# Product brief: polar wheeled survey rover

**Who and why**
- A polar expedition sounds ice along planned lines. Crews on snow vehicles risk crevasses.
- We need an unmanned wheeled rover that carries two radars and is driven by radio.

**Volume and maker**
- 2 a year, from a small field-robot workshop with two fitters. No press dies or steel moulds.

**Driving**
- 15 km/h; climbs and parks on 15° slopes in snow with a rolling resistance of 0.2 of its weight.
- 50 km on one fill or charge. Fuel and mains power are available only at the station.
- Wheel travel of at least 150 mm in all; 180 mm of ground clearance at rest.
- Works at -40 °C.

**Size and mass**
- 3.6 m long, 1.9 m wide; rolls through a container door 2,280 mm high.
- At most 550 kg with its radars.

**Payload**
- Deep radar: two 2 m dipole arms along the direction of travel, each 0.8 m clear ahead of the bodywork, in insulating supports.
- Ground radar, 6 kg: plate 920 x 115 mm, long side along travel, two M8 holes 360 mm apart. Its transmitter stands 290 mm above the plate. Underside 350 to 500 mm above the snow, plate at least 300 mm from any wheel.
- 30 kg of further instruments on the rear deck, changed each season.
- Tips of two radio rods above 1.8 m.
- Day and thermal cameras: full circle, 40° up and down.

**Safety and access**
- Loss of radio, or a stop button on the vehicle, shuts the throttle and applies a brake.
- Steps no higher than 400 mm, for a 100 kg fitter.
- Expedition emblem, at least 350 mm across, on the right side.

---

## What the snow asks for

With 30 kg of added instruments I count on 510 kg, or 5.0 kN.

- **Climb:** 5.0 kN x (sin 15° + 0.2 cos 15°) = 2.26 kN. On 635 mm tyres that is 718 N m over all wheels.
- **Range:** rolling takes 1.0 kN, so 1.0 MJ/km at the wheels.
- **Shocks:** I size deck and arms for 3 g.
- **Braking:** the weight shifts onto the leading wheels, about 1.7 kN each; at 0.5 grip on packed snow that gives 0.85 kN at the ground.

## Three choices that fix the layout

| Choice | Taken | Alternative | Why it loses |
|---|---|---|---|
| Energy | Petrol engine, four driven wheels | Battery and motors | 50 km needs 17 kWh, about 145 kg at 120 Wh/kg. With some 50 kg of motors it replaces about 103 kg of engine set and fuel: near 570 kg, and the cells need heating |
| Ground radar | Arm outboard of the right rear wheel | Under the belly | The plate's underside must stay 350 mm above the snow, and the skid plate already lies at 250 mm |
| Ground radar | The same | Behind the deck | 920 mm more length makes over 4.1 m |
| Deck | Slotted 40 x 40 profile | Welded racks | Each season's instruments would need new brackets welded on |

A welded frame of 30 x 30 x 2 tube carries the running gear. The deck bolts on top, with a braced truss and a step on each side.

## Getting torque to four wheels

A bought 567 cc, 32 kW quad engine drives a belt variator, a 3:1 range gearbox and two 3.6:1 final drives. At the variator's 2.7:1, 43 N m x 2.7 x 3 x 3.6 = 1,254 N m. After losses I count on 1,000 N m peak and 800 N m continuous.

Each axle's 500 N m tries to tip its final drive. Nose flange and foot stand 185 mm apart, so they carry 2.7 kN. The power unit stands on four rubber mounts; 278 N m at the propeller shafts rolls it 0.4°. The screws under its cradle have button heads, 5.5 mm high: cap heads of 10 mm would come down level with a step bearer's edge. These stay 4.5 mm above it, and the mounts give less than 2 mm at 3 g. A link holds it sideways, and shafts, intake and exhaust all have a part that gives.

The tank holds 262 x (512 x 49 + 301 x 115) mm³, about 15 l, of which some 14 are usable. At 15 % overall efficiency that is about 65 km.

## Wheels that follow the ground

Front wheels hang on struts and one wishbone, rear wheels on two wishbones. Travel is 90 mm each way. The rear damper stands on the upper wishbone, because from the lower one it would run into the half-shaft. Its spring carries 2,050 N at rest and, at 38 N/mm over 48 mm, 3.9 kN at full bump.

## Working the controls without a driver

| Axis | Needed | Available |
|---|---|---|
| Four wheels | 718 N m | 800, peak 1,000 |
| Steering column | about 90 N m, standing on bare ground at 0.7 grip | 110, peak 220 |
| Brake cam | 1,000 N x 10 mm = 10 N m, plus friction | 12, peak 24 |
| Parking brake drum | 6 N m at the lever; about 9 with cable friction | 12 |
| Throttle drum | about 3 N m | 12 |
| Gear selector | about 7 N m | 30 |
| Camera pan | 1.1 N m, 30 m/s gust on one pod | 4 |
| Camera tilt | under 1 N m, pods nearly balanced | 4 |

Steering uses a worm gearbox, which holds its setting without current; a spur gearbox would need a brake against kicks from the wheels. The gearbox hangs on the column. A link 75 mm from the axis takes the peak 220 N m as 2.9 kN. At 40° each way a horn on the pitman arm meets a tongue on the column's foot, so the drive cannot force the tie rods.

Throttle, brake and parking-brake servos ride on a 22 mm handlebar on the column. Throttle and parking brake have clutches that open without current. Stop buttons and radio receiver share one closed loop; opening it cuts the ignition and both clutches, and springs shut the throttle and apply the brake.

## Holding radars, masts and cameras

The outrigger is sized for 300 N m at its root. Two 5 mm splice plates, 45 mm apart, carry this as 6.7 kN each: 43 MPa across the 155 mm² beside a hole. The profile sees 54 MPa.

The dipole wires run in laminated tubes, 35 mm outside with a 3 mm wall. The longer free end is 1.33 m; at 3 g it sees 15 N m, or 7 MPa.

Batteries and box, about 45 kg, hang 0.23 m behind the deck's rear foot. With 30 kg of instruments at the very end, each rail carries about 300 N m at 3 g, or 54 MPa. The cross member over the rear feet sees about as much.

## How two a year are made

| Pieces | Material | Process | What it asks of the shape |
|---|---|---|---|
| Frame tubes | S235; upper rails S355 | sawn, drilled, welded | sleeves where M8 screws cross a tube |
| Bulkheads, floor, strut tower | S355 | laser; tower also bent | flat outlines |
| Wishbones | S355 legs, S235 eyes | sawn, welded | eyes reamed after welding |
| Uprights; hubs | 6061-T6; C45 | milled; turned and broached | bearing seat open to one side |
| Rim halves | S355, 2.5 mm | spun, welded in pairs | open sections |
| Deck, masts | 6063-T6 profile | sawn, drilled | straight lengths |
| Nose; variator cover | ASA; HDPE | vacuum formed | draft, one-sided mould |
| Tank | HDPE, 4 mm | rotationally moulded | round corners, welded-in necks |
| Case, battery box | 5052-H32, 2 mm | laser, bent | open corners |
| Camera head, pods | ASA | filament printed | flat face on the bed |
| Booms | phenolic laminate | sawn tube | glued ferrule and cap |

No piece needs a press die or a steel mould: nose and cover can be formed over wood, the tank in cast aluminium.

Bought parts include engine, transmission, half-shafts, dampers, calipers, tyres, gear motors, radars and electronics.

## Cables, assembly and service

Cables plug into sockets on a heated case on the rear deck; only the two battery leads use glands. Handlebar cables hang in loops for the 40° swing. A slip ring feeds the camera head. Brake hoses hang in bows at the wheels.

The frame is welded and coated first. Power unit, final drives, steering gear and suspension follow, then trusses and decks, column and servos, radars, case and masts. Wheels come next, hoses and cables last. For a new belt, the left truss comes off with its side cover and boom while the decks stay.

## Check against the brief

| Target | Verdict |
|---|---|
| 3.6 x 1.9 x 2.28 m | Met: 3.24 x 1.70 x 2.115 m |
| 550 kg | Budget 480 kg; to be weighed |
| 15 km/h | Met by gearing: 167 rpm is 20 km/h |
| 15° climb | Torque met; the snow must give 0.47 grip, to be tested |
| Parking on 15° | Brake torque met: 250 N m x 3.6 gives 2.8 kN at the tyres against 1.3 kN; the snow must give 0.27 grip, to be tested |
| 50 km | About 65 km estimated; to be tested |
| 150 mm travel | Met: 180 mm |
| 180 mm clearance | Met: 206 mm under the front ball joints |
| -40 °C | To be tested, once the battery box has its heating mat, and once skid plate and splash guards are of HDPE: they are drawn in PP, which is brittle in such cold |
| Dipole arms 0.8 m clear | Met: 0.94 m on the shorter side, in insulating tubes 2 m long |
| Ground radar | Met at rest: underside at 442 mm, about 365 mm from the tyre, on posts 360 mm apart, with 57 mm free above the transmitter. At full wheel travel the height can leave its range: the plate hangs 1.03 m from the middle and the rear tyres run at 0.48 m, so one wheel 90 mm up and the other as far down move it by about 190 mm. The 150 mm of travel asked for would still move it by 160 mm. May soundings taken outside the range be dropped, is a question to the buyer |
| 30 kg of instruments | Profiles met, at 54 MPa and 3 g against a yield of 170 MPa; their screwed joints are to be tested |
| Radio rods above 1.8 m | Met: 2,115 and 2,074 mm |
| Cameras | Movement met: 360°, 45° up and down. View missed in part: the front mast and the handlebar's servos hide some of what lies behind. The camera head must go on a post that lifts it over the servos, its height and sway to be worked out; whether the strips behind the mast and the rear radio rod may stay hidden is a question to the buyer |
| Stop on radio loss or button | Provided; to be tested |
| Steps | Met: 330 mm high; bearers at 138 MPa, of the 235 that S235 bears, if one takes the whole fitter |
| Emblem | Met: 390 mm |

Weak spots:

- At full bump and lock the front tyres clear the long braces by an estimated 10 mm, and 3 mm with the buffers crushed. Packed snow will rub, so the long braces must move away from the tyres; how far is to be worked out.
- The battery box is lined on its four walls, but its floor is bare and it has no heater, so lead batteries lose much of their capacity in a long cold stop. It needs a heating mat on a lined floor; the mat's power, and how long it can run away from the station, are to be worked out.
- The silencer's rubber mounts may come close to their 200 °C limit. If they let go, a steel catch on the rear frame post, 6 mm below the silencer, holds its 4.4 kg, with about 175 MPa at 3 g in S355. The mounts' heat is to be measured at full load.

The model that follows still lacks the camera post, the heating mat with its lined floor, the moved braces, and the skid plate and splash guards in HDPE. All of these hold up its release, and so do the two questions until the buyer has answered them.

design.py (build123d, millimetres) builds the pieces and their assembly, and ends with product, the parts list, where each made piece names the folder of its shop programs. Its other words: bodies: what moves as one, the first standing still; joins: how the copies of a body hold; joints: a tree, each at 0 in the pose drawn; stops: copies that meet at the end of a range; loops: pins that close a linkage; couples: gears, screws, belts and cables; followers: pushed along until they touch; rolls: how it runs on the floor; springs: their two ends; cables: drawn only; order: each copy with the way it comes from, and how far; show: about six seconds of the product at work; along: threaded on before the wire is fixed; carries: the load of its use; yearly: how many are made in a year; spec: the ratings, loads, sizes and flows of such a product; drives: what moves each axis; tools: tool points with their payload. Part 1 of 7:

FILE: design.py
"""Polar ice-survey rover: a petrol quad chassis under a deck of slotted profile, worked by servos."""

from collections import defaultdict
from contextlib import contextmanager
from functools import cache
from math import acos, asin, atan2, cos, degrees, hypot, pi, radians, sin, sqrt, tan

from build123d import *


X, Y, Z = Vector(1, 0, 0), Vector(0, 1, 0), Vector(0, 0, 1)  # forward, left, up


def at(origin, z=Z, x=None):
    """A place, by its origin and the ways its z and x axes point."""
    z = Vector(z).normalized()
    x = Vector(x) if x is not None else X if abs(z.X) < 0.9 else Y
    return Plane(Vector(origin), x_dir=x - z * x.dot(z), z_dir=z).location


def circle_of(count, radius, start=0):
    return [(radius * cos(radians(start + 360 * k / count)), radius * sin(radians(start + 360 * k / count))) for k in range(count)]


def grid(xs, ys):
    return [(x, y) for x in xs for y in ys]


def about(half, centre=0):
    return centre - half, centre + half


SIDES = {"right": -1, "left": 1}
BOTH = (-1, 1)
CUT = Mode.SUBTRACT

# Metric fasteners. Screws in tapped holes are set with medium threadlocker; through-bolts have lock nuts.
LARGE_WASHER = {4: (12, 1), 6: (18, 1.6), 8: (24, 2)}  # ISO 7093: outside, thickness
PITCH = {3: 0.5, 4: 0.7, 5: 0.8, 6: 1.0, 8: 1.25, 10: 1.5, 12: 1.75, 16: 2.0}
TAP_DRILL = {3: 2.5, 4: 3.3, 5: 4.2, 6: 5.0, 8: 6.8, 10: 8.5, 12: 10.2, 16: 14.0}
CLEAR = {3: 3.4, 4: 4.5, 5: 5.5, 6: 6.6, 8: 9, 10: 11, 12: 13.5}
TAPPING_CORE, TAPPING_CLEAR, CABLE_HOLE, SPACER_BORE = 2.8, 3.9, 6.6, 10  # the first two for 3.5 mm tapping screws
CAP_HEAD = {3: (5.5, 2.5), 4: (7, 3), 5: (8.5, 4), 6: (10, 5), 8: (13, 6), 10: (16, 8), 12: (18, 10)}  # ISO 4762: head, key
BUTTON_HEAD = {4: (7.6, 2.2, 2.5), 5: (9.5, 2.75, 3), 6: (10.5, 3.3, 4), 8: (14, 4.4, 5), 10: (17.5, 5.5, 6)}  # ISO 7380: head, height, key
LOCK_NUT = {4: (7, 3.2, 4.4), 5: (8, 4.7, 6.2), 6: (10, 5.2, 7), 8: (13, 6.8, 9.2), 10: (16, 8.4, 11.4), 12: (18, 10.8, 14.4), 16: (24, 14.8, 19.6)}  # ISO 7040

# Materials and finishes
STEEL, HIGH_STEEL, SHAFT_STEEL, STAINLESS = "mild steel S235", "structural steel S355", "steel C45", "stainless steel 304"
ALLOY, SHEET_ALLOY, PROFILE_ALLOY = "aluminium 6061-T6", "aluminium 5052-H32", "aluminium 6063-T6"
BLACK, BRIGHT, ZINC, WHITE, GREY, DARK = "#1b1b1e paint", "aluminium", "zinc steel", "#eceef0 paint", "#7f8684 paint", "#29292b paint"
BLACKENED, BLACK_PLASTIC, WHITE_PLASTIC, YELLOW, RED = "blackened steel", "#1d1d22 plastic", "#eceef0 plastic", "#d2b21c plastic", "#b5202a plastic"

# Chassis
WHEELBASE, TYRE_D = 1282, 635
AXLE_X, AXLE_Z = WHEELBASE / 2, TYRE_D / 2
AXLES = {"front": AXLE_X, "rear": -AXLE_X}

# Welded frame
TUBE, TUBE_WALL = 30, 2
LOW_Y, LOW_Z, LOW_ENDS = 70, 270, (-815, 815)
TOP_Y, TOP_Z, TOP_ENDS = 170, 790, (-900, 815)
LOW_FACE, TOP_UNDER, TOP_FACE = LOW_Z + TUBE / 2, TOP_Z - TUBE / 2, TOP_Z + TUBE / 2
END_POST_X, AIRBOX_X, STEADY_POST_X, STEERING_TIE_X = 791, -420, 380, 545
POST_XS = (-END_POST_X, AIRBOX_X, STEADY_POST_X, END_POST_X)
TIE_XS = (-END_POST_X, AIRBOX_X, STEERING_TIE_X, END_POST_X)
TIE_LENGTH, TIE_HOLES = 2 * TOP_Y - TUBE, (-50, 50)
POST_LEAN = degrees(atan2(TOP_Y - LOW_Y, TOP_UNDER - LOW_FACE))
POST_LENGTH = hypot(TOP_Y - LOW_Y, TOP_UNDER - LOW_FACE)
POST_HOLES = (150, 190, 420)  # along a post, for guards and brackets
BULKHEAD_T, BULKHEAD_X, SHAFT_Z = 5, 130, 365  # the bulkheads' inner faces stand either side of an axle
LOWER_PIVOT, UPPER_PIVOT = (115, 280), (150, 450)  # y, z
DRIVE_BOLTS = grid(about(32), about(32))
DRIVE_FOOT_X, DRIVE_FOOT_T = 55, 18  # a final drive's foot, beyond its axle: with the nose flange it takes 500 N m as 2.7 kN over 185 mm
DRIVE_FOOT_XS = about(AXLE_X + DRIVE_FOOT_X)
FLOOR_T, FLOOR_XS, FLOOR_Y = 5, (-395, 355), 190
FLOOR_Z = LOW_FACE + FLOOR_T
MOUNTS, MOUNT_H, MOUNT_D = grid((-345, 322), about(130)), 40, 60  # 278 N m at the propeller shafts rolls the power unit 0.4 degrees
STEADY_LENGTH, STEADY_W, STEADY_EYE, STEADY_BOSS, STEADY_Z = 175, 20, 32, (25, 20), 560  # a link holds the gearbox sideways, level with its selector arm
STEADY_X, STEADY_Y = STEADY_POST_X - TUBE / 2 - STEADY_BOSS[1] - STEADY_W, -LOW_Y - (STEADY_Z - LOW_FACE) * tan(radians(POST_LEAN))
SLEEVE_D, SLEEVE_WALL, SLEEVE_HOLE = 12, 1.5, 12.1  # welded in and dressed flush where M8 screws pass through a tube
BEARER_XS, BEARER_LENGTH, STEP_BOLT_Y = (-100, 200), 860, 405
SKID_T, SKID_BOLT_XS = 5, (-740, -460, 460, 740)
TOWER_T, TOWER_W, TOWER_Y = 4, 130, 345
DECK_FEET = {"front": (-15, 450), "rear": (-845, -260)}  # x of the cross rails that are bolted to the frame
TANK_XS, TANK_Y, TANK_ZS = (60, 330), 260, (690, 862)
TANK_BOLT_XS = (TANK_XS[0] - 24, TANK_XS[1] + 22)
NOSE_FACE_X, NOSE_T, NOSE_STUD_D, NOSE_STUD_ZS = 968, 3.1, 16, (520, 592)
NOSE_STUD_LENGTH = NOSE_FACE_X - NOSE_T - END_POST_X - TUBE / 2
NOSE_STUDS = [(s * (LOW_Y + (z - LOW_FACE) * tan(radians(POST_LEAN))), z) for s in BOTH for z in NOSE_STUD_ZS]

# Engine and transmission
CRADLE_T = 6
CRADLE_Z = FLOOR_Z + MOUNT_H + CRADLE_T
CRANK, GEAR_INPUT = Vector(-150, 0, 480), Vector(140, 0, 520)
PULLEY_SPAN = (GEAR_INPUT.X - CRANK.X, GEAR_INPUT.Z - CRANK.Z)
CASE_Y = 105  # half the width of crankcase and gearbox
ENGINE_FEET, GEARBOX_FEET = grid((-90, 70), about(80)), grid((-65, 135), about(70))
ENGINE_PLATE_BOLTS, GEARBOX_PLATE_BOLTS = circle_of(3, 62, 60), circle_of(3, 62)
GEARBOX_XS = (-100, 165)  # its end faces, from the input shaft
SPLINE, SPLINE_LENGTH = 19, 28
PULLEY_Y, DRIVE_PITCH_R, DRIVEN_PITCH_R, BELT_W, BELT_T = 150, 40, 108, 30, 13
BACK_PLATE_T, COVER_T, COVER_H, COVER_RS, COVER_FLANGE = 5, 2.7, 115, (108, 142), 22
COVER_BOLTS = [*circle_of(5, COVER_RS[0] + 12, 116)[:3], *[(PULLEY_SPAN[0] + u, PULLEY_SPAN[1] + v) for u, v in circle_of(4, COVER_RS[1] + 12, -82)[:3]]]
GEARBOX_RATIO, FINAL_RATIO, GEAR_R, GEAR_YS, LAYSHAFT = 3, 3.6, 22, (35, 55), Vector(37, 0, -80)
FINAL_Y, PINION_X, CROWN_R = 50, BULKHEAD_X + 10, 50  # half the width of a final drive, the shoulder of its pinion shaft, its crown wheel
YOKE_SLIP, YOKE_PIN, YOKE_PIN_AT = 8, (6, 32), 14  # a propeller shaft slides this far each way on the gearbox's shaft, and is pinned to its pinion
PROP_LENGTHS = {"front": AXLE_X - PINION_X - GEAR_INPUT.X - GEARBOX_XS[1] - YOKE_SLIP - 4, "rear": AXLE_X - PINION_X + GEAR_INPUT.X + GEARBOX_XS[0] - YOKE_SLIP - 4}
EXHAUST_PORT, EXHAUST_BOLT, EXHAUST_FLANGE_T = Vector(20, -70, 165), 32, 6  # from the crank
INLET, THROTTLE_SPINDLE = Vector(-165, 0, 205), Vector(-115, 26, 205)  # from the crank
FUSE_BOX = Vector(-110, 78, 130)  # the top of the engine's control, relay and fuse box, from the crank
PARK_SPINDLE = Vector(-55, -CASE_Y, 40)  # from the gearbox input
LEVER_R = 25  # of the two cable levers and the two cable drums
NIPPLE_D, NIPPLE_R, WIRE_SLOT, SHEATH_SEAT = 6, 20, 3, 8  # a barrel nipple, its place, the slot for its wire, and the floor of an adjuster's socket
LEVERS = {"throttle": at(CRANK + THROTTLE_SPINDLE, Y), "parking brake": at(GEAR_INPUT + PARK_SPINDLE, -Y, -X)}
STOP_LUG_RISE, STOP_LUG_T, LEVER_GROOVE = 48, 8, 6
LEVER_STOP = at((LEVER_R, -STOP_LUG_RISE, LEVER_GROOVE), -Y)  # from a lever, the face of the lug that carries its sheath's adjuster
STEADY_LUG = Vector(STEADY_X, STEADY_Y + STEADY_LENGTH, STEADY_Z) - GEAR_INPUT
GEARBOX_SENSORS, SENSOR_H = [(138, -110), (35, 25)], 22  # of speed and of the gear that is engaged, on the right face
INLET_D, CUFF, BOOT_GAP, CLIP_W = 44, 20, 48, 9
COOLING_IN_D, COOLING_OUT_D, COOLING_OUT_AT, VENT_GRIP = 80, 60, (200, 48), 0.8  # the outlet's place: along the cover's upper flank, and up from its rim
PIPE_D, PIPE_WALL, PIPE_BEND = 32, 2, 64
SILENCER, SILENCER_D, SILENCER_LENGTH = Vector(-END_POST_X, -240, 645), 125, 270
SILENCER_INLET = Vector(-670, -105, 645)
PIPE_START = CRANK + EXHAUST_PORT
PIPE_OUT, PIPE_END = -132, SILENCER_INLET - X * 20 - PIPE_START
FLEX_X, FLEX_LENGTH, FLEX_SOCKET = -105, 120, 15  # the bellows between the two pipes
PIPE_PATH = [(0, 0), (0, PIPE_OUT), (FLEX_X - FLEX_SOCKET, PIPE_OUT)]
LINK_PIPE_PATH = [(FLEX_X - FLEX_LENGTH + FLEX_SOCKET, PIPE_OUT), (-300, PIPE_OUT), (-430, PIPE_END.Y), (PIPE_END.X, PIPE_END.Y)]
HANGER_REACH, HANGER_SIZE = 50, 30
SILENCER_HANGERS = [(-880, -TOP_Y - HANGER_REACH), (-750, -TOP_Y - HANGER_REACH), (SILENCER_INLET.X - 45, HANGER_REACH - TOP_Y)]
TANK_WALL, TANK_SUMP_Y, FILLER, FILLER_D, STRAP_T = 4, TOP_Y - TUBE / 2 - 0.3, (230, 212), 50, 2
TANK_HOLE, PUMP_AT, PUMP_D = 42, (FILLER[0], 0), 30
NECK_H, NECK_BORE, NECK_PITCH, NECK_THREAD = 20, 34, 4, (-16, -5)  # two necks with buttress threads S50 x 4 are spin-welded into the tank
GASKET_T, GASKET_SQUEEZE, PUMP_FLANGE_T, PUMP_HEAD = 2.5, 0.5, 3, (28, 23)
NECK_TOP, GASKET_GAP = TANK_ZS[1] + NECK_H, GASKET_T - GASKET_SQUEEZE
RADIATOR_NECK, RADIATOR_NECK_D = Vector(26, 128, 422), 28  # under the pressure cap, level with the overflow
BOTTLE_SIZE, BOTTLE_FOOT, BOTTLE_LUG_T, BOTTLE_CAP_H = (45, 80, 160), 205, 5, 18  # the coolant's overflow bottle, on the left frame post behind the wheel
ENGINE = "quad engine: petrol motor 567 cc, 32 kW, liquid cooled, injected, with starter and 12 V 560 W alternator"
GEARBOX = "quad range gearbox P-R-N-L-H, 3:1 in high, with speed and gear sensors and a spring-applied 250 N m parking brake, released by 6 N m"
FINAL_DRIVE = "quad final drive, bevel gearbox 3.6:1 with differential and lip seals"
BUFFER = "bonded rubber bobbin 40 x 40, M8 in both ends, -40 C"
TRACTION = "rear right output"

# Wheels. Along a wheel's axis, sizes count outward from the face of its hub.
HUB_Y = {"front": 522, "rear": 478}
TYRE_W = {"front": 203, "rear": 254}  # 25 x 8-12 and 25 x 10-12
LUGS, LUG_H = 20, 15
BEAD_R, RIM_T, SHALLOW_RIM, DEEP_RIM = 152.5, 2.5, 52, 100  # 12 inch bead seat; the depths of the two kinds of rim half
STUDS = circle_of(4, 156 / 2, 30)  # bolt pattern 4 x 156
RIVETS = circle_of(4, 82, 13) + circle_of(4, 82, 47)
RIVET_HOLE, RIVET_ROOM = 8.2, 17
VALVE, VALVE_HOLE = at((130, 0, 11), (-22, 0, 12), Y), 11.5  # on the flank of the rim's well, for a TR13 stem
HUB_D, HUB_T, PILOT_D, PILOT_H, CAP_D, NUT_SEAT = 188, 10, 130, 10, 112, -18
DISC_D, DISC_ZS, DISC_BOLTS = 190, (-30, -26), circle_of(4, 41, 75)
BEARING_D, BEARING_BORE, BEARING_SHOULDER_D, BEARING_ZS = 55, 30, 48, (-80, -48)
BEARING_SEAT_D = BEARING_D - 0.05  # a press fit in aluminium
HUB_END = BEARING_ZS[0] + 0.5
HUB_TEETH, HUB_SPLINE_PLAY = 21, 0.04  # involute spline 21z x 1m x 30P, ISO 4156, of the half-shaft's stub
STUB_SPLINE_DS, HUB_SPLINE_DS = (19.5, 22), (20, 22.5)  # minor and major
UPRIGHT_ZS, RETAINER_T, RETAINER_BOLTS, RETAINER_THREAD = (-88, -48), 6, circle_of(4, 37, 45), 13
CALIPER_BOLTS = grid([84], about(32))

# Suspension
BEAD_GRIP = 3.2  # a tyre's bead is stretched onto its seat
TRAVEL, BUFFER_GIVE = 90, 10  # each way, at the wheel; the buffers then touch, and give this much before a piston bottoms
EYE, EYE_LENGTH, PIVOT_D, BUSH_D = 30, 28, 16, 18
INNER_EYE_X = BULKHEAD_X - 1.3 - EYE_LENGTH / 2
UPRIGHT_W, UPRIGHT_EYE = 70, 85  # the rear upright's width at its pivots, and their height from the axle
OUTER_EYE_X = UPRIGHT_W / 2 + 1.3 + EYE_LENGTH / 2
LEG, LEG_WALL, VENT_D = 25, 2.5, 4
UPRIGHT_Y = {end: y + sum(UPRIGHT_ZS) / 2 for end, y in HUB_Y.items()}
BALL_Z, BALL_RISE, UPRIGHT_TOP = 225, 24, 105
UPRIGHT_FOOT = BALL_Z + BALL_RISE - AXLE_Z
FOOT_BEVEL, FOOT_BEVEL_H = 20, 25  # angle and height, on the front upright's inner side: it clears the ball joint's nut and block at droop and lock
ARMS = {  # inner and outer pivot, in y and z
    "front": (LOWER_PIVOT, (UPRIGHT_Y["front"], BALL_Z)),
    "lower": (LOWER_PIVOT, (UPRIGHT_Y["rear"], AXLE_Z - UPRIGHT_EYE)),
    "upper": (UPPER_PIVOT, (UPRIGHT_Y["rear"], AXLE_Z + UPRIGHT_EYE)),
}
ARM_LENGTH = {arm: (Vector(b) - Vector(a)).length for arm, (a, b) in ARMS.items()}
BALL_BLOCK_W, BALL_BLOCK_FROM = 70, 38  # the block that joins the front legs, and its distance from the ball
LEG_ENDS = {arm: (Vector(INNER_EYE_X, EYE / 2), Vector(OUTER_EYE_X, length - EYE / 2)) for arm, length in ARM_LENGTH.items()}
LEG_ENDS["front"] = (Vector(INNER_EYE_X, EYE / 2), Vector(19, ARM_LENGTH["front"] - BALL_BLOCK_FROM - EYE))
LEG_SPLAY = {arm: degrees(atan2(a.X - b.X, b.Y - a.Y)) for arm, (a, b) in LEG_ENDS.items()}
LEG_LENGTH = {arm: (b - a).length for arm, (a, b) in LEG_ENDS.items()}
RUNG_Y = {"lower": 150, "upper": 135}  # from a rear wishbone's inner pivot to its cross tube
RUNG_LENGTH = {arm: 2 * (INNER_EYE_X - (y - EYE / 2) * tan(radians(LEG_SPLAY[arm]))) - LEG / cos(radians(LEG_SPLAY[arm])) for arm, y in RUNG_Y.items()}
STRUT_TOP, STRUT_LEAN, TOP_MOUNT_BOLT = (300, TOP_FACE - 6), 8, 34
STRUT_BOLTS = grid(about(30), (58, 88))
SPRING_CAP_BORE = 12.2
STRUT_SEAT, STRUT_CAP, STRUT_STROKE = -256, -36, 90  # along the strut, from its top ball
FRONT_SPRING = {"wire": 8.5, "outer": 95, "active_coils": 9, "free_length": 313, "fitted_length": STRUT_CAP - STRUT_SEAT}  # 9.3 N/mm, 865 N at ride height
DAMPER_X, LUG_T, LUG_GAP, LUG_RISE, DAMPER_STROKE = 40 - AXLE_X, 5, 24.4, 30, 48
UPPER_DROOP = degrees(atan2(ARMS["upper"][0][1] - ARMS["upper"][1][1], ARMS["upper"][1][0] - ARMS["upper"][0][0]))
DAMPER_FOOT = Vector(UPPER_PIVOT) + Vector(RUNG_Y["upper"], LEG / 2 + LUG_RISE).rotate(Axis.Z, -UPPER_DROOP)
DAMPER_HEAD = Vector(TOP_Y, TOP_UNDER - LUG_RISE)
DAMPER_LENGTH, DAMPER_SEATS = (DAMPER_HEAD - DAMPER_FOOT).length, (75, 40)  # the spring's seats, from each eye
DAMPER_BODY, DAMPER_THREAD = 185, (50, 90)  # from the lower eye
REAR_SPRING = {"wire": 11, "outer": 88, "active_coils": 8.5, "free_length": 241, "fitted_length": DAMPER_LENGTH - sum(DAMPER_SEATS)}  # 38 N/mm, 2050 N
INNER_JOINT_Y, OUTER_JOINT, JOINT_D, SLIDER_D, CAGE_D = 95, -116, 68, 60, 54
HALF_SHAFT = {end: hypot(y + OUTER_JOINT - INNER_JOINT_Y, SHAFT_Z - AXLE_Z) for end, y in HUB_Y.items()}
HUB_BEARING = "double-row angular-contact wheel bearing 30 x 55 x 32, sealed"
STRUT, DAMPER = "quad front strut, hydraulic, stroke 190, with rebound stop", "quad rear damper, hydraulic, stroke 106, with bump and rebound stops"
TOP_MOUNT, BALL_JOINT = "spherical plain bearing 12 in a two-bolt flange", "sealed suspension ball joint, shank M16, stud M12"
CV_SHAFT = "quad half-shaft with plunging and fixed constant-velocity joints and boots"

# Steering. Heights named _S run up the column from the underside of the encoder's arm.
COLUMN_LEAN, COLUMN_D, STEERING_LOCK = 20, 25, 40
COLUMN = Pos(290, 0, 1132) * Rot(0, -COLUMN_LEAN, 0)
COLUMN_FOOT_S, PITMAN_S, STEERING_GEAR_S = -736, -696, -513
GRINDING = 0.04  # off the diameter of a shaft that slides into its bearings
UPPER_BEARING_S, COLUMN_HEAD_S, HANDLEBAR_S = -190, -114, -90
BRACKET_T, STEERING_T, FLANGE_BEARING_BOLTS = 5, 8, grid(about(49.5), [0])  # UCFL205
PITMAN_BALL = (-92, 18)  # behind and beside the column
LOCK_TONGUE_X, LOCK_TONGUE_W = 75, 40  # a tongue on the column's foot meets a horn of the pitman arm at each lock
FOOT_HALF, FOOT_LEG_YS, FOOT_LEG_H = 66, (46, 58), 40  # the column foot's legs stand between the final drive's screws and the tie rods
PITMAN_HUB, PITMAN_HUB_H, CROSS_BOLT_HOLE, TIE_ROD_FLATS = 40, 30, 8.1, 18
STEERING_BALL, STEERING_ARM_BOLTS, STEERING_ARM_T = (-122, -58), about(17), 10  # from the top of an upright
TIE_END_RISE, TIE_END_REACH, TIE_END_FREE = 19, 60, 36
TIE_INNER = (COLUMN * Pos(*PITMAN_BALL, PITMAN_S - TIE_END_RISE)).position
TIE_OUTER = Vector(AXLE_X + STEERING_BALL[0], UPRIGHT_Y["front"] + STEERING_BALL[1], AXLE_Z + UPRIGHT_TOP - TIE_END_RISE)
TIE_ROD_LENGTH = round((TIE_OUTER - TIE_INNER).length - 2 * TIE_END_FREE)
WORM_CENTRES, WORM_H, WORM_RATIO, WORM_BOLTS = 50, 80, 30, grid(about(35), about(35))
KEY_W, KEY_H, KEY_LENGTH, KEY_DEPTH = 8, 7, 50, 4  # DIN 6885 A
KEY_S = STEERING_GEAR_S + WORM_H / 2
TORQUE_ARM_T, TORQUE_ARM_TIP, WORM_HUB_H = 10, (75, 45), 12  # the gear hangs on the column; a link takes its 220 N m as 2.9 kN
TORQUE_ANCHOR = (TORQUE_ARM_TIP[0], TORQUE_ARM_TIP[1] - STEADY_LENGTH)
WORM_GEAR = "steering servo 24 V 200 W with encoder, 12:1 planetary stage and sealed 30:1 worm gearbox, hollow shaft 25"
FLANGE_BEARING, TIE_END = "self-aligning column bearing 25 in a two-bolt flange, cold grease", "sealed tie rod end, shank M12, stud M10"
LEFT_HAND_TIE_END = "sealed tie rod end, left-hand shank M12 LH, stud M10"

# Gear selector: z runs up the motor's axis, x down and forward, y across the rover.
SELECTOR = Pos(275, -435, 630) * Rot(0, 45, 0)
SELECTOR_CRANK, SELECTOR_LINK, SELECTOR_SWING, CRANK_ZS = 41, 375, 35, (-34, -12)

# Nose: a formed shell whose rim leans back. Each facet is a point on its left half, and its normal.
NOSE = at((842, 0, 285), (cos(radians(13)), 0, sin(radians(13))), Y)
NOSE_R, RIB_ROOTS = 14, (90, 170)
LAMP_FACET = ((813, 328, 765), (0.9, 0.42, 0.05))
NOSE_FLANK, REFLECTOR_AT = ((965, 188, 560), (0.1, 1, -0.06)), (840, 470)
NOSE_WING = [((810, 0, 822), (0.22, 0, 0.97)), ((885, 0, 760), (1, 0, 0.05)), LAMP_FACET, ((735, 425, 780), (0.15, 1, 0.12)), ((760, 410, 740), (0.27, 0.4, -0.87))]
NOSE_BODY = [((890, 0, 790), (0.3, 0, 0.95)), ((905, 0, 780), (0.97, 0, 0.22)), ((950, 0, 560), (1, 0, 0)), ((950, 0, 490), (0.94, 0, -0.33)), ((842, 0, 280), (0.36, 0, -0.93)), ((800, 212, 620), (0.22, 1, -0.14))]
NOSE_BUMPER = [((NOSE_FACE_X, 0, 620), (0.55, 0, 0.83)), ((NOSE_FACE_X, 0, 560), (1, 0, 0)), ((NOSE_FACE_X, 0, 492), (0.7, 0, -0.7)), ((950, 168, 560), (0.2, 1, 0))]
NOSE_RIB = [((905, 0, 792), (0.4, 0, 0.92)), ((925, 0, 780), (0.96, 0, 0.3)), ((980, 0, 560), (1, 0, 0)), ((976, 0, 495), (0.93, 0, -0.36)), ((880, 0, 306), (0.5, 0, -0.87)),
            NOSE_FLANK, ((975, 151, 560), (0.2, -1, 0.12)), ((850, 0, 810), (0.1, 0, 1))]
GRILLE_YS, GRILLE_W, GRILLE_ENDS = range(-105, 106, 35), 16, ((937, 640), (909, 762))  # slots, and their ends in x and z
WINCH_SLOT, WINCH_SLOT_Z, TOW_SLOT, TOW_SLOT_AT = (160, 26), 540, (120, 22), (910, 375)
LAMP_OUTLINE, LAMP_SCREWS = [(-76, -36), (-20, -42), (60, -6), (74, 42), (-15, 36), (-70, 6)], [(-45, -10), (45, 14)]
LAMP_HOLE, GUARD_T, GUARD_ENDS = 25, 3, (110, 470)

# Deck of 40 x 40 profile with 8 mm slots and an M8 core
PROFILE, SLOT, SLOT_LIP, SLOT_DEPTH, CORE_THREAD = 40, 8, 4.5, 12.2, 25
HALF = PROFILE / 2
RAIL_Y, RAIL_Z = 330, {"front": 885, "rear": 825}
RAIL_ENDS = {"front": (-35, 850), "rear": (-1188, 12)}
RAIL_IN, RAIL_OUT = RAIL_Y - HALF, RAIL_Y + HALF
SPARE_HOLE_XS = (-90, -55)  # through the rear rails, for instruments
FRONT_UNDER, FRONT_TOP = about(HALF, RAIL_Z["front"])
REAR_UNDER, REAR_TOP = about(HALF, RAIL_Z["rear"])
CAMERA_RAIL_XS, CASE_RAIL_XS, MAST_RAIL_X = (700, 830), (-650, DECK_FEET["rear"][1]), DECK_FEET["rear"][0]
CROSS_XS = {"front": (*DECK_FEET["front"], *CAMERA_RAIL_XS), "rear": (RAIL_ENDS["rear"][0] + HALF, MAST_RAIL_X, *CASE_RAIL_XS)}
TRUSS_X = {"front": 88, "rear": RAIL_ENDS["rear"][1] - HALF}
STEP_T, STEP_XS, STEP_YS = 10, (-132, 250), (290, 448)
STEP_Z = FLOOR_Z + TUBE + STEP_T
LONG_RUN, SHORT_RUN = 505, 330  # the reach of the 45 degree braces
STRAP_PITCH, JOINER_T, GUSSET, GUSSET_T, GUSSET_HOLE = 75, 4, 38, 5, 24
RISER_H, RISER_WALL, SPINE_Y, SPINE_END = 30, 3, 85, 660
SPINE_TOP = FRONT_TOP + RISER_H + PROFILE
PEDESTAL_XS, PEDESTAL_POST = (-15, 130), 82
PEDESTAL_TOP = SPINE_TOP + PEDESTAL_POST + PROFILE
PEDESTAL_MIDDLE = sum(PEDESTAL_XS) / 2
SIDE_COVER_T, SIDE_COVER_SCREW_ZS, SIDE_COVER_TOP, DECK_SPACER = 2, (370, 720), TOP_FACE - 5, FRONT_UNDER - TOP_FACE
VALANCE_XS, VALANCE_Z, VALANCE_TAB_XS = (-960, -440), 730, (-560, -780)
EMBLEM, EMBLEM_D, EMBLEM_T, EMBLEM_SCREW_Z = (38, 560), 390, 3, 172

# Masts, booms and radar
FRONT_MAST_X, FRONT_MAST_TOP, FRONT_ROD_D, FRONT_ROD_ZS, FRONT_ROD_HOLDERS = 680, 1690, 25, (1560, 2115), (1590, 1640)
ANTENNA_X, DOME_POST_TOP, DISH_POST_TOP, ADAPTER_H, SPARE_HOLDERS = -500, 1040, 1195, 25, (1123, 1171)
LOGGER_POST_TOP, LOGGER_BAR_Z, LOGGER_Y = 1065, 1020, -205
REAR_MAST_Y, REAR_MAST_RAKE, REAR_MAST_LENGTH, REAR_MAST_HOLDERS = 0, 2, 1170, (90, 200)
MAST_POST = Pos(MAST_RAIL_X, REAR_MAST_Y, REAR_TOP) * Rot(0, REAR_MAST_RAKE, 0)
HOLDER_T, HOLDER_WALL, HOLDER_FOOT, HOLDER_PLAY, HOLDER_SINK_D = 20, 9, 12, 0.3, 15
BOOM_D, BOOM_WALL, BOOM_LENGTH, BOOM_HOLDER_DROP = 35, 3, 2000, 35
FERRULE_D, FERRULE_WALL, FERRULE_LENGTH, BOOM_CAP_LENGTH, BOOM_CAP_TIP = 40, 2.4, 135, 75, 15
BOOM_TIPS, BOOM_RISE = {"right": 2000, "left": 1925}, {"right": 2.6, "left": 0}
OUTRIGGER_X, OUTRIGGER_Y, DROP_POST_X, DROP_POST_ZS, ANTENNA_LEG, ANTENNA_LEG_D = -710, -1030, 180, (540, 862), 60, 25
SPLICE_T, SPLICE_BOLTS = 5, (45, 120)  # from the side rail, each way: two plates carry the arm's 300 N m at 3 g into a bearer across the deck
RADAR_PLATE, RADAR_FOOT, TRANSMITTER = (920, 115, 16), 22, (128, 104, 268)  # a 100 MHz antenna and its transmitter
BATTERY_SEAT = 30  # from the transmitter's middle
RADAR_Z = DROP_POST_ZS[0] - ANTENNA_LEG - RADAR_FOOT
RADAR_UNIT, LOGGER = "ground radar transmitter 100 MHz with two 12 V batteries", "ground radar receiver and logger 12 V 10 W"
HEADLAMP = "quad headlamp 12 V 50 W"

# Handlebar and the servos on it
BAR_D, BAR_WALL, BAR_BEND, BAR_ROLL = 22, 2.5, 50, 12
BAR_PATH = [(-350, 120), (-140, 120), (-75, 0), (75, 0), (140, 120), (350, 120)]
BAR = COLUMN * Pos(0, 0, HANDLEBAR_S) * Rot(0, -BAR_ROLL, 0)
BAR_ENDS = BAR * Pos(0, 0, BAR_PATH[0][1]) * Rot(0, BAR_ROLL, 0)  # on the axis of its raised ends, square to the column
CLAMP_H, CLAMP_W, CLAMP_BOLT, GRIP_LENGTH = 16, 25, 19, 90
RISER_BOLTS = grid(about(CLAMP_BOLT), about(30))
BRIDGE_T, ENCODER_D, ENCODER_H, ENCODER_BOLTS = 6, 58, 36, grid([0], about(22))
ENCODER_SHAFT, BRIDGE_PIN_LENGTH, COUPLING, COUPLING_S, COUPLING_SCREW_ZS = 10, 18, (25, 28), -52, about(10)
UPPER_BEARING_BOLT_XS = (470, 510)
GAUGE_D, GAUGE_STALK, STALK_T, GAUGE_BOLTS = 125, [(-12, BRACKET_T), (28, BRACKET_T), (-8, 185)], 4, grid(about(15), [0])
SERVO_PLATE_T, RIGHT_CLAMP_Y, THROTTLE_Y, PARK_AT = 4, -235, -160, (-58, -215, 103)
LEFT_CLAMP_Y, BRAKE_TILT, BRAKE_AT = 225, 44, (85, 72)
LEFT_CLAMP = BAR_ENDS * Pos(0, LEFT_CLAMP_Y, 0) * Rot(0, BRAKE_TILT, 0)
HOUSING, HOUSING_H, HOUSING_ROOM, HOUSING_BOLTS, HOUSING_THREAD = 76, 45, (62, 37), grid(about(29), about(29)), 11
SERVO_BOLTS, SERVO_PILOT, SERVO_SHAFT, SERVO_LENGTH = circle_of(4, 20, 45), 28, 12, 228
PISTON_Z, GRUB_Z, DRUM_GROOVE_Z, CYLINDER_BOLT, CAM_D, CAM_THROW = 22, 18, 27, 27, 40, 10
PISTON_Y = CAM_THROW / 2  # the cam's contact wanders by its throw to one side, and so stays on the piston's face
SERVO_KEY, SELECTOR_KEY = (4, 7.8), (6, 12.3)  # DIN 6885 keyways: width, and reach from the axis
DRUM_ZS, PISTON_HOLE, THROTTLE_SWING = (12, 31), 19, 80
DRUM_STOP = at((LEVER_R, HOUSING / 2, DRUM_GROOVE_Z), Y)  # the face that carries the sheath's adjuster
SELECTOR_BOLTS, SELECTOR_SHAFT, SELECTOR_LENGTH, SELECTOR_FOOT_Z = circle_of(4, 32.5, 45), 19, 385, 50
SELECTOR_FEET = [((TRUSS_X["front"] + HALF - SELECTOR.position.X) - (FRONT_UNDER - run - SELECTOR.position.Z)) / sqrt(2) for run in (SHORT_RUN, LONG_RUN)]
CLUTCH = (62, 36)  # across and long. When it lets go, a return spring pulls back only wire, drum and output shaft
SERVO = "dc servo motor 50 mm, 24 V 150 W, with 81:1 planetary gearbox, motor encoder and absolute output encoder, 12 N m, 70 rpm"
CLUTCH_SERVO = SERVO + ", with an electromagnetic tooth clutch 24 V 8 W between gearbox and output shaft, open without current"
SELECTOR_SERVO = "dc servo motor 65 mm, 24 V 250 W, with 93:1 planetary gearbox, motor encoder and absolute output encoder, 30 N m, 35 rpm"
ENCODER, MASTER_CYLINDER = "absolute shaft encoder 58 mm, 14 bit, CAN, 12 V, IP67", "brake master cylinder 12.7 mm, stroke 20, with reservoir and return spring"

# Camera head; heights count from the underside of its base
CAMERA_X, CAMERA_PLATE_T, CAMERA_SOLE_T, CAMERA_MOUNTS = 755, 5, 12, grid((-20, 40), about(84))
CAMERA = Pos(CAMERA_X, 0, FRONT_TOP + CAMERA_PLATE_T + MOUNT_H + CAMERA_SOLE_T)
BASE_D, BASE_H, BASE_ROOF, BASE_BOLTS = 140, 94, 78, circle_of(4, 64, 45)
HEAD, HEAD_ZS, HEAD_FLOOR, HEAD_CHEEK, CAP_H, CAP_SCREWS = (124, 140), (98, 226), 106, 60, 20, grid(about(50), [0])
TILT_Z, TILT_SWING, SHAFT_D, SHAFT_WALL = 176, 45, 12, 2
SPINDLE_ZS, SPINDLE_BORE, SPINDLE_SCREWS = (BASE_ROOF - 42, HEAD_FLOOR + 6), 8, circle_of(3, 22)
SPINDLE_SEAT_D = 25.01  # 25 k6, for the bore of a 6005
POD, POD_Y, POD_ENDS, POD_WALL, VISOR, WINDOW_D, BEZEL_T, BEZEL_SCREWS = (98, 106), 134, (-92, 88), 3, 24, 66, 3, grid([0], about(44))
POD_NUT, POD_NUT_RS, POD_NUT_Y = 10, (9, 14), HEAD[1] / 2 + 8  # a square nut in a pocket takes each pod's set screw
PAN_SEAL_R, POD_HUB_D, LIP_PRESS, CAP_SCREW_SEAT = 52, 44, 0.3, 5
SLIP_RING_BOLTS, SLIP_RING_Z, SLIP_RING_FLANGE_T = circle_of(3, 17.5, 30), 30, 2.4  # its flange stands on pillars under the spindle
SLIP_RING_ENDS = (-22, 13)  # from the flange, where the fixed and the turning leads come out
SOLE_GROMMETS = [(0, 0), (34, -20)]  # under the slip ring and the pan motor
WORM_DRIVE_BOLTS, MODULE_HALF = grid(about(17), [32]), 25
MODULE_SCREWS = grid([0], about(38))  # in each pod's outer side
WORM_DRIVE = "flat brushless motor 24 V 10 W with 10:1 stage and 60:1 worm gearbox, driver and encoder, hollow shaft 12, 4 N m"
SLIP_RING = "capsule slip ring 22 mm with flange, 12 ways of 2 A, for 100 Mbit Ethernet, -40 C"

# Equipment case
CASE_SIZE, CASE_T, CASE_BEND, CASE_PAD_T = (460, 484, 176), 2, 3, 6
CASE = Pos(sum(CASE_RAIL_XS) / 2, 0, REAR_TOP + CASE_PAD_T)
CASE_BOLTS = grid(about((CASE_RAIL_XS[1] - CASE_RAIL_XS[0]) / 2), about(205))
LID_H, FOAM_T, LID_SCREW_XS, LID_SCREW_Z = 36, 8, about(150), CASE_SIZE[2] - 14
LID_SQUEEZE = 2.5  # the case's rim sinks this far into the lid's closed-cell lining
LID_GAP = 1.5  # beside the case, for the scatter of folds and coats; a rubber washer fills it at each screw
LID_TOP = CASE_SIZE[2] - LID_SQUEEZE + FOAM_T + CASE_T
TRAY_T, TRAY_SPACER, TRAY_SPACER_D = 4, 8, 20
TRAY = CASE * Pos(0, 0, CASE_T + TRAY_SPACER + TRAY_T)
MODULE_SIZES = {  # length, width and height of each bought module
    "Servo driver": (100, 60, 28), "Computer": (130, 110, 52), "Radar controller": (130, 80, 45), "Network switch": (130, 50, 28), "Converter": (70, 55, 30),
    "Contactor": (70, 45, 50), "GNSS receiver": (70, 55, 30), "Radio": (70, 90, 30), "Case heater": (70, 35, 25), "Charger": (130, 90, 35),
    "Fuse block": (70, 45, 32), "Camera injector": (70, 35, 25),
}
DRIVER_YS = {"selector": -145, "parking brake": -75, "throttle": -5, "steering": 65, "brake": 135}
DRIVER_X, GLAND_D = 145, 16
FRONT_GLANDS = {  # y and z of each cable's socket or gland
    **{name: (y, 46) for name, y in DRIVER_YS.items()},
    **{name: (y, 72) for name, y in zip(("right boom", "front antenna", "encoder", "camera", "camera pan", "engine", "left boom"), range(-180, 181, 60))},
}
REAR_GLANDS = {name: (y, 110) for name, y in (("dome", -130), ("rear antenna", -95), ("logger", -60), ("return", 50), ("supply", 85), ("stop loop", 120), ("dish", 155))}
BATTERY_GLANDS, COAX_PORTS, PLUG_LENGTH = ("return", "supply"), ("right boom", "front antenna", "left boom", "dome", "rear antenna", "dish"), 38  # all other ports are multi-pole
MODULES = {"Computer": (-5, -20), "Radar controller": (-5, -150), "Network switch": (-5, 185), "Converter": (-155, 25), "Contactor": (-155, 90), "GNSS receiver": (-155, 155), "Radio": (-155, -125), "Fuse block": (-155, -42),
           "Case heater": (124, 195), "Camera injector": (124, -200)}
BOARD, BOARD_AT, BOARD_T, BOARD_STANDOFF = (110, 80), (-5, 100), 1.6, 12
BOARD_PLUGS = {**{name: (x, -34) for name, x in (("supply", -40), ("stop loop", -30), ("contactor", -20), ("encoder", -8), ("drivers", 6), ("engine", 23), ("computer", 40))}, "radio stop": (-28, -24)}
BOARD_HOLES = [*grid(about(BOARD[0] / 2 - 5), about(BOARD[1] / 2 - 5)), (0, -24)]

# Battery box
BOX_XS, BOX_Y, BOX_H, BATTERY = (RAIL_ENDS["rear"][0], -970), 305, 278, (197, 165, 170)
BOX = Pos(sum(BOX_XS) / 2, 0, REAR_UNDER - CASE_T - BOX_H)
BOX_LIP, BOX_VENT, BATTERY_STRAP_T = 35, 22, 5  # lips stiffen the floor; the slot over each end lets gas out and cables in
POLE_X, POLE_Z, FUSE_H = BATTERY[0] / 2 - 22, BATTERY[2] + 8, 20
FUSED_POLES = {(0, -1): "Supply fuse", (1, 1): "Starter fuse"}  # battery and end
BATTERY_PITCH, BATTERY_PAD, BATTERY_PAD_T = BATTERY[1] + 14, (90, 140), 5  # a tie bolt stands on each side of every battery, in a rubber sleeve that takes up the cases' scatter
BATTERY_STRAP_Z = BATTERY[2] + BATTERY_PAD_T - 0.6  # as the bolts draw it down on the pads
BOX_HALF, BOX_BOLT_X, BATTERY_ROW = (BOX_XS[1] - BOX_XS[0]) / 2, 70, 1.5 * BATTERY_PITCH
BATTERY_BOLTS = [(0, k * BATTERY_PITCH - BATTERY_ROW) for k in range(4)]
DOOR_SCREWS = grid(about(BOX_Y - CASE_T), (50, 215))
STOP_T, STOP_Y, STOP_REACH, STOP_SCREW_YS = 5, 265, 48, about(22)  # the stop buttons stand on the deck's rear corners, half a metre from the tyres
SWITCH_OUT, SWITCH_ALONG, SWITCH_BODY = 150, 335, (56, 44)  # the main switch's place, from the foot of a frame post; its body, across and deep
SWITCH_SCREWS = grid(about(20), [0])
STOP_BUTTON, GLAND = "sealed mushroom stop switch 22 mm, 40 mm head, 2 NC, IP67", "nylon gland M16 x 1.5 with locknut, for cable 4 to 10 mm, IP68"
MAIN_SWITCH = "two-pole battery main switch, 2 x 150 A, 48 V, IP67, with a red key"

# Hoses and cables
MANIFOLD, MANIFOLD_H, MANIFOLD_HALF = Vector(STEERING_TIE_X, 0, TOP_FACE), 20, 62
MOTOR_CABLE, HEAVY_MOTOR_CABLE, SIGNAL_CABLE, COAX, BOWDEN, BOWDEN_WIRE, BRAKE_HOSE, WATER_HOSE, BATTERY_LEAD = 7, 9, 5, 6, 5, 1.6, 7, 20, 8
MAST_TIE_ZS, POST_TIE_ZS, SERVO_TIE_ZS, SERVO_LEAD_R = (1215, 1370, 1450), (985, 1010), (115, 160), 25 + MOTOR_CABLE / 2 + 0.3
DECK_RUN_Z, BOX_SLOT_Z = FRONT_TOP + 8, REAR_UNDER - 12


# ---------------------------------------------------------------- Features
# Each adds to, or cuts from, the part that is being built.


def mirrored(half):
    """A whole outline from the half on its +u side."""
    return [*half, *[(-p[0], *p[1:]) for p in reversed(half)]]


def outline(points, r=0, plane=Plane.XY):
    """A closed sketch. Its corners take the radius r, or their own third number."""
    with BuildSketch(plane) as sketch:
        Polygon(*[p[:2] for p in points], align=None)
        radii = [p[2] if len(p) > 2 else r for p in points]
        for radius in sorted(set(radii) - {0}):
            corners = [p for p, own in zip(points, radii) if own == radius]
            fillet([v for v in sketch.vertices() if any(hypot(v.X - p[0], v.Y - p[1]) < 1e-4 for p in corners)], radius)
    return sketch.sketch


def belt_outline(a, ra, b, rb, plane=Plane.XY):
    """Two circles and the tangents between them."""
    a, b = Vector(a), Vector(b)
    along = (b - a).normalized()
    turn = 90 + degrees(asin((rb - ra) / (b - a).length))
    up, down = along.rotate(Axis.Z, turn), along.rotate(Axis.Z, -turn)
    with BuildSketch(plane) as sketch:
        with BuildLine():
            ThreePointArc(a + up * ra, a - along * ra, a + down * ra)
            Line(a + down * ra, b + down * rb)
            ThreePointArc(b + down * rb, b + along * rb, b + up * rb)
            Line(b + up * rb, a + up * ra)
        make_face()
    return sketch.sketch


def sheet_section(path, t, r):
    """The corners of a sheet of thickness t that lies to the left of a path, bent to the inside radius r."""
    points = [Vector(p) for p in path]
    ways = [(b - a).normalized() for a, b in zip(points, points[1:])]
    near, far = [], []
    for p, before, after in zip(points, [ways[0], *ways], [*ways, ways[-1]]):
        q = p + Z.cross(before + after) * (t / (1 + before.dot(after)))
        turn = before.cross(after).Z
        radii = (0, 0) if abs(turn) < 1e-6 else (r + t, r) if turn > 0 else (r, r + t)
        near.append((p.X, p.Y, radii[0]))
        far.append((q.X, q.Y, radii[1]))
    return near + far[::-1]


def pad(points, zs, r=0, plane=Plane.XY, mode=Mode.ADD):
    extrude(outline(points, r, plane.offset(zs[0])), amount=zs[1] - zs[0], dir=plane.z_dir, mode=mode)


def side_pad(points, ys, r=0, mode=Mode.ADD):
    """An outline in x and z, drawn out along y."""
    pad(points, (-ys[1], -ys[0]), r, Plane.XZ, mode)


def end_pad(points, xs, r=0, mode=Mode.ADD):
    """An outline in y and z, drawn out along x."""
    pad(points, xs, r, Plane.YZ, mode)


def oblong(us, vs):
    return [(us[0], vs[0]), (us[1], vs[0]), (us[1], vs[1]), (us[0], vs[1])]


def block(xs, ys, zs, r=0, mode=Mode.ADD):
    pad(oblong(xs, ys), zs, r, mode=mode)


def hexagon(flats, zs, plane=Plane.XY, mode=Mode.ADD):
    pad(circle_of(6, flats / sqrt(3)), zs, plane=plane, mode=mode)


def bosses(d, centres, zs, plane=Plane.XY, mode=Mode.ADD):
    with Locations(*[plane.location * Pos(u, v, (zs[0] + zs[1]) / 2) for u, v in centres]):
        Cylinder(d / 2, abs(zs[1] - zs[0]), mode=mode)


def side_bosses(d, centres, ys, mode=Mode.ADD):
    bosses(d, centres, (-ys[1], -ys[0]), Plane.XZ, mode)


def end_bosses(d, centres, xs, mode=Mode.ADD):
    bosses(d, centres, xs, Plane.YZ, mode)


def holes(d, centres, zs, plane=Plane.XY):
    bosses(d, centres, zs, plane, CUT)


def side_holes(d, centres, ys):
    side_bosses(d, centres, ys, CUT)


def end_holes(d, centres, xs):
    end_bosses(d, centres, xs, CUT)


def disc(d, zs, mode=Mode.ADD):
    bosses(d, [(0, 0)], zs, mode=mode)


def bore(d, zs):
    disc(d, zs, CUT)


def tapped(d, centres, mouth, depth, plane=Plane.XY):
    """Blind threads from the level `mouth`, drilled three pitches deeper; a negative depth goes down."""
    holes(d, centres, (mouth, mouth + depth), plane)
    holes(TAP_DRILL[d], centres, (mouth, mouth + depth + 3 * PITCH[d] * (1 if depth > 0 else -1)), plane)

def turned(profile, place=Location(), mode=Mode.ADD):
    """A profile in radius and height, revolved about the z axis of a place."""
    revolve(outline(profile, plane=Plane(place * Plane.XZ.location)), axis=Axis(place.position, Plane(place).z_dir), mode=mode)


def box_tube(size, wall, zs):
    block(about(size / 2), about(size / 2), zs, wall + 1)
    block(about(size / 2 - wall), about(size / 2 - wall), zs, 1, CUT)


def mitres(length, start, end):
    """Saws a bar along z off at 0 and at its length; each cut rises toward +x by its angle."""
    for z, angle, keep in ((0, start, Keep.TOP), (length, end, Keep.BOTTOM)):
        split(bisect_by=Plane((0, 0, z), z_dir=(-sin(radians(angle)), 0, cos(radians(angle)))), keep=keep)


# ---------------------------------------------------------------- Standard fasteners


def make_cap_screw(d, length):
    head, key = CAP_HEAD[d]
    with BuildPart() as screw:
        turned([(0, -length), (d / 2 - 0.5, -length), (d / 2, 0.5 - length), (d / 2, 0), (head / 2, 0), (head / 2, d), (0, d)])
        hexagon(key, (d / 2, d), mode=CUT)
    return screw.part


def make_button_screw(d, length):
    head, high, key = BUTTON_HEAD[d]
    with BuildPart() as screw:
        turned([(0, -length), (d / 2 - 0.5, -length), (d / 2, 0.5 - length), (d / 2, 0), (head / 2, 0), (0.46 * head, 0.4 * high), (0.23 * head, high), (0, high)])
        hexagon(key, (0.4 * high, high), mode=CUT)
    return screw.part


def make_tapping_screw(d, length):
    with BuildPart() as screw:
        turned([(0, -length), (0.1 * d, -length), (d / 2, 0.8 * d - length), (d / 2, 0), (0.94 * d, 0), (0.94 * d, 0.83 * d, 0.25 * d), (0, 0.83 * d)])
    return screw.part


def make_set_screw(d, length):
    with BuildPart() as screw:
        turned([(0, -length), (d / 2 - 0.6, -length), (d / 2, 0.6 - length), (d / 2, 0), (0, 0)])
        hexagon(d / 2, (-d / 2, 0), mode=CUT)
    return screw.part


def make_lock_nut(d):
    flats, body, high = LOCK_NUT[d]
    with BuildPart() as nut:
        hexagon(flats, (0, body))
        disc(0.9 * flats, (body, high))
        bore(d, (0, high))
    return nut.part


# ---------------------------------------------------------------- Frame
# Tubes lie along z; on rails and ties x is across and y is up.


def make_lower_rail():
    with BuildPart() as rail:
        box_tube(TUBE, TUBE_WALL, LOW_ENDS)
        side_holes(CLEAR[6], [(0, x) for x in SKID_BOLT_XS], about(TUBE))
        side_holes(SLEEVE_HOLE, [(0, x) for x in DRIVE_FOOT_XS], about(TUBE))
    return rail.part


def make_upper_rail():
    with BuildPart() as rail:
        box_tube(TUBE, TUBE_WALL, TOP_ENDS)
        side_holes(SLEEVE_HOLE, [(0, x) for x in DECK_FEET["front"] + DECK_FEET["rear"]], about(TUBE))
        side_holes(CLEAR[6], [(0, x) for x in TANK_BOLT_XS], about(TUBE))
    return rail.part


def make_crush_sleeve():
    """Carries a bolt's force through a tube; its welds are dressed flush."""
    with BuildPart() as sleeve:
        disc(SLEEVE_D, about(TUBE / 2))
        bore(SLEEVE_D - 2 * SLEEVE_WALL, about(TUBE / 2))
    return sleeve.part


def large_washer(d):
    outside, thick = LARGE_WASHER[d]
    with BuildPart() as washer:
        disc(outside, (0, thick))
        bore(d + 0.4, (0, thick))
    return washer.part


def make_large_washer_m4():
    return large_washer(4)


def make_large_washer_m6():
    return large_washer(6)


def make_large_washer_m8():
    return large_washer(8)


def make_frame_post():
    with BuildPart() as post:
        box_tube(TUBE, TUBE_WALL, (-TUBE, POST_LENGTH + TUBE))
        mitres(POST_LENGTH, POST_LEAN, POST_LEAN)
        end_holes(CLEAR[6], [(0, z) for z in POST_HOLES], about(TUBE))
    return post.part


def make_frame_tie():
    with BuildPart() as tie:
        box_tube(TUBE, TUBE_WALL, about(TIE_LENGTH / 2))
        side_holes(CLEAR[6], [(0, z) for z in TIE_HOLES], about(TUBE))
    return tie.part


def make_step_bearer():
    with BuildPart() as bearer:
        box_tube(TUBE, TUBE_WALL, about(BEARER_LENGTH / 2))
        side_holes(SLEEVE_HOLE, [(0, z) for z in about(STEP_BOLT_Y)], about(TUBE))
    return bearer.part


def bulkhead(upper_half, pivots):
    """A plate that straddles the lower rails and carries the wishbone pivots and a final drive."""
    foot, gap = LOW_Z - TUBE / 2 + 2 - SHAFT_Z, about(TUBE / 2 + 0.2, LOW_Y)
    pad(mirrored([(gap[0], foot), (gap[0], LOW_FACE - SHAFT_Z), (gap[1], LOW_FACE - SHAFT_Z), (gap[1], foot), (LOWER_PIVOT[0] + 24, foot, 15), *upper_half]), (0, BULKHEAD_T))
    bore(54, (0, BULKHEAD_T))
    holes(CLEAR[8], DRIVE_BOLTS, (0, BULKHEAD_T))
    holes(CLEAR[10], [(s * y, z - SHAFT_Z) for y, z in pivots for s in BOTH], (0, BULKHEAD_T))


def make_front_bulkhead():
    with BuildPart() as plate:
        bulkhead([(LOWER_PIVOT[0] + 24, -60, 15), (80, -14, 20), (71, 48, 5)], [LOWER_PIVOT])  # its waist clears the tie rods at full lock and droop
    return plate.part


def make_rear_bulkhead():
    top = UPPER_PIVOT[1] - SHAFT_Z + 24
    with BuildPart() as plate:
        bulkhead([(UPPER_PIVOT[0] + 28, top, 15)], [LOWER_PIVOT, UPPER_PIVOT])
        for s in BOTH:
            pad([(s * 60, -45), (s * 110, -45), (s * 128, 60), (s * 60, 60)], (0, BULKHEAD_T), 12, mode=CUT)
    return plate.part


def make_floor_plate():
    with BuildPart() as plate:
        block(FLOOR_XS, about(FLOOR_Y), (0, FLOOR_T), 30)
        holes(CLEAR[10], MOUNTS, (0, FLOOR_T))
        holes(60, grid((-260, -170, -30, 50, 130), (-135, 0, 135)), (0, FLOOR_T))  # snow falls through
    return plate.part


def make_strut_tower():
    with BuildPart() as tower:
        side_pad(sheet_section(mirrored([(-TOWER_W / 2, 45), (-TOWER_W / 2, 0)]), TOWER_T, 8), about(TOWER_Y))
        for s in BOTH:
            block((-TOWER_W, -TOP_MOUNT_BOLT - 12), sorted((s * (RAIL_IN - 8), s * 2 * TOWER_Y)), (0, 50), 4, CUT)  # clears the long brace
        holes(40, grid([0], about(STRUT_TOP[0])), (0, TOWER_T))
        holes(CLEAR[8], grid(about(TOP_MOUNT_BOLT), about(STRUT_TOP[0])), (0, TOWER_T))
    return tower.part


def make_damper_lug():
    with BuildPart() as lug:
        pad(mirrored([(11, -LUG_RISE), (17, 16, 12)]), (0, LUG_T))
        bore(10.3, (0, LUG_T))
    return lug.part


def make_nose_stud():
    with BuildPart() as stud:
        disc(NOSE_STUD_D, (0, NOSE_STUD_LENGTH))
        tapped(6, [(0, 0)], NOSE_STUD_LENGTH, -16)
    return stud.part


def make_skid_plate():
    with BuildPart() as plate:
        block(about(END_POST_X), about(LOW_Y + TUBE / 2), (0, SKID_T), 20)
        holes(CLEAR[6], grid(SKID_BOLT_XS, about(LOW_Y)), (0, SKID_T))
        holes(30, grid((-AXLE_X, -170, 130, AXLE_X), [0]), (0, SKID_T))  # under the drain plugs
        holes(18, grid(DRIVE_FOOT_XS, about(LOW_Y)), (0, SKID_T))  # round the screws of the final drives' feet
    return plate.part


# ---------------------------------------------------------------- Engine and transmission


def make_rubber_mount():
    with BuildPart() as mount:
        disc(40, (0, MOUNT_H))
        bore(8, (0, 12))
        bore(8, (MOUNT_H - 12, MOUNT_H))
    return mount.part


def make_engine_mount():
    with BuildPart() as mount:
        disc(MOUNT_D, (0, MOUNT_H))
        bore(10, (0, 13))
        bore(10, (MOUNT_H - 13, MOUNT_H))
    return mount.part


def make_steady_link():
    eyes = grid([0], (0, STEADY_LENGTH))
    with BuildPart() as link:
        side_bosses(14, [(0, STEADY_W / 2)], (0, STEADY_LENGTH))
        bosses(STEADY_EYE, eyes, (2, STEADY_W - 2))
        bosses(20, eyes, (0, STEADY_W))  # the bushes' steel sleeves
        holes(10.1, eyes, (0, STEADY_W))
    return link.part


def make_steady_boss():
    d, length = STEADY_BOSS
    with BuildPart() as boss:
        disc(d, (0, length))
        bore(10, (0, length))
    return boss.part


def make_engine_cradle():
    with BuildPart() as cradle:
        block((MOUNTS[0][0] - MOUNT_D / 2, MOUNTS[-1][0] + MOUNT_D / 2), about(MOUNTS[-1][1] + MOUNT_D / 2), (0, CRADLE_T), 25)
        holes(CLEAR[10], MOUNTS, (0, CRADLE_T))
        holes(CLEAR[10], [(CRANK.X + x, y) for x, y in ENGINE_FEET] + [(GEAR_INPUT.X + x, y) for x, y in GEARBOX_FEET], (0, CRADLE_T))
        for xs in ((-215, -105), (100, 250)):
            block(xs, about(60), (0, CRADLE_T), 20, CUT)
    return cradle.part


def make_engine():
    foot, stop = CRADLE_Z - CRANK.Z, (LEVERS["throttle"] * LEVER_STOP).position - CRANK
    with BuildPart() as engine:
        side_pad(oblong((-150, 125), about(92)), about(CASE_Y), 55)  # crankcase
        bosses(44, ENGINE_FEET, (foot, -60))
        turned([(0, 0), (90, 0), (84, 62, 18), (0, 68)], at((0, -CASE_Y, 0), -Y))  # alternator cover
        side_bosses(60, [(-105, 105)], (-95, 50))  # starter
        block(about(40, FUSE_BOX.X), about(22, FUSE_BOX.Y), (50, FUSE_BOX.Z), 5)
        block((-48, 88), about(62), (80, 130), 25)  # barrel
        block((-60, 100), about(-EXHAUST_PORT.Y), (120, 235), 20)  # head
        side_pad([(-50, 230), (90, 230), (82, 272, 20), (-42, 272, 20)], about(58))  # cam cover
        end_bosses(INLET_D, [(0, INLET.Z)], (INLET.X, -50))
        block(about(25, THROTTLE_SPINDLE.X), about(THROTTLE_SPINDLE.Y), about(28, INLET.Z))  # throttle body
        block((stop.X - 14, stop.X), (stop.Y - 22, stop.Y - 10), (INLET.Z, stop.Z))
        block((stop.X - 14, stop.X + 8), (stop.Y - 22, stop.Y + 8), (stop.Z - STOP_LUG_T, stop.Z))  # lug for the cable's adjuster
        holes(6, [(stop.X, stop.Y)], (stop.Z - STOP_LUG_T, stop.Z))
        end_holes(INLET_D - 6, [(0, INLET.Z)], (INLET.X, INLET.X + 35))
        holes(10, ENGINE_FEET, (foot, foot + 24))
        side_holes(30.1, [(0, 0)], (-60, CASE_Y))
        side_holes(134, [(0, 0)], about(30.1))
        side_holes(6, ENGINE_PLATE_BOLTS, (CASE_Y - 16, CASE_Y))
        side_holes(8.1, [(THROTTLE_SPINDLE.X, THROTTLE_SPINDLE.Z)], (-20, THROTTLE_SPINDLE.Y))
        side_holes(PIPE_D - 2 * PIPE_WALL, [(EXHAUST_PORT.X, EXHAUST_PORT.Z)], (EXHAUST_PORT.Y, -30))
        side_holes(8, grid([EXHAUST_PORT.X], about(EXHAUST_BOLT, EXHAUST_PORT.Z)), (EXHAUST_PORT.Y, EXHAUST_PORT.Y + 20))
    return engine.part


def pulley_shaft(wheel_d, wheel_zs):
    """A shaft along z that stands out of a case's left face, with a driving end tapped M10."""
    with BuildPart() as shaft:
        disc(30, (-58, PULLEY_Y - 30))
        disc(wheel_d, wheel_zs)
        hexagon(SPLINE, (PULLEY_Y - 30, PULLEY_Y + 44))
        bore(10, (PULLEY_Y + 20, PULLEY_Y + 44))
    return shaft.part


def make_crankshaft():
    return pulley_shaft(130, about(30))


def make_gearbox_input_shaft():
    return pulley_shaft(2 * GEAR_R, GEAR_YS)


def make_gearbox_layshaft():
    with BuildPart() as shaft:
        disc(30, about(70))
        disc(2 * (LAYSHAFT.length - GEAR_R) - 0.6, GEAR_YS)
        disc(2 * (GEAR_INPUT.Z + LAYSHAFT.Z - SHAFT_Z - GEAR_R) - 0.6, about(10))
    return shaft.part


def nipple_seat(side, groove):
    """The hole for a barrel nipple on the side +y or -y, and the slot through which its wire is laid into the groove."""
    holes(NIPPLE_D + 0.1, [(0, side * NIPPLE_R)], about(4, groove))
    block(about(WIRE_SLOT / 2), sorted((side * NIPPLE_R, side * (LEVER_R + 4))), (groove - 1, groove + 4), mode=CUT)


def make_cable_lever():
    with BuildPart() as lever:
        disc(8, (-40, 2))
        turned([(0, 2), (LEVER_R + 3, 2), (LEVER_R - 1.5, LEVER_GROOVE), (LEVER_R + 3, 10), (0, 10)])
        nipple_seat(1, LEVER_GROOVE)
    return lever.part
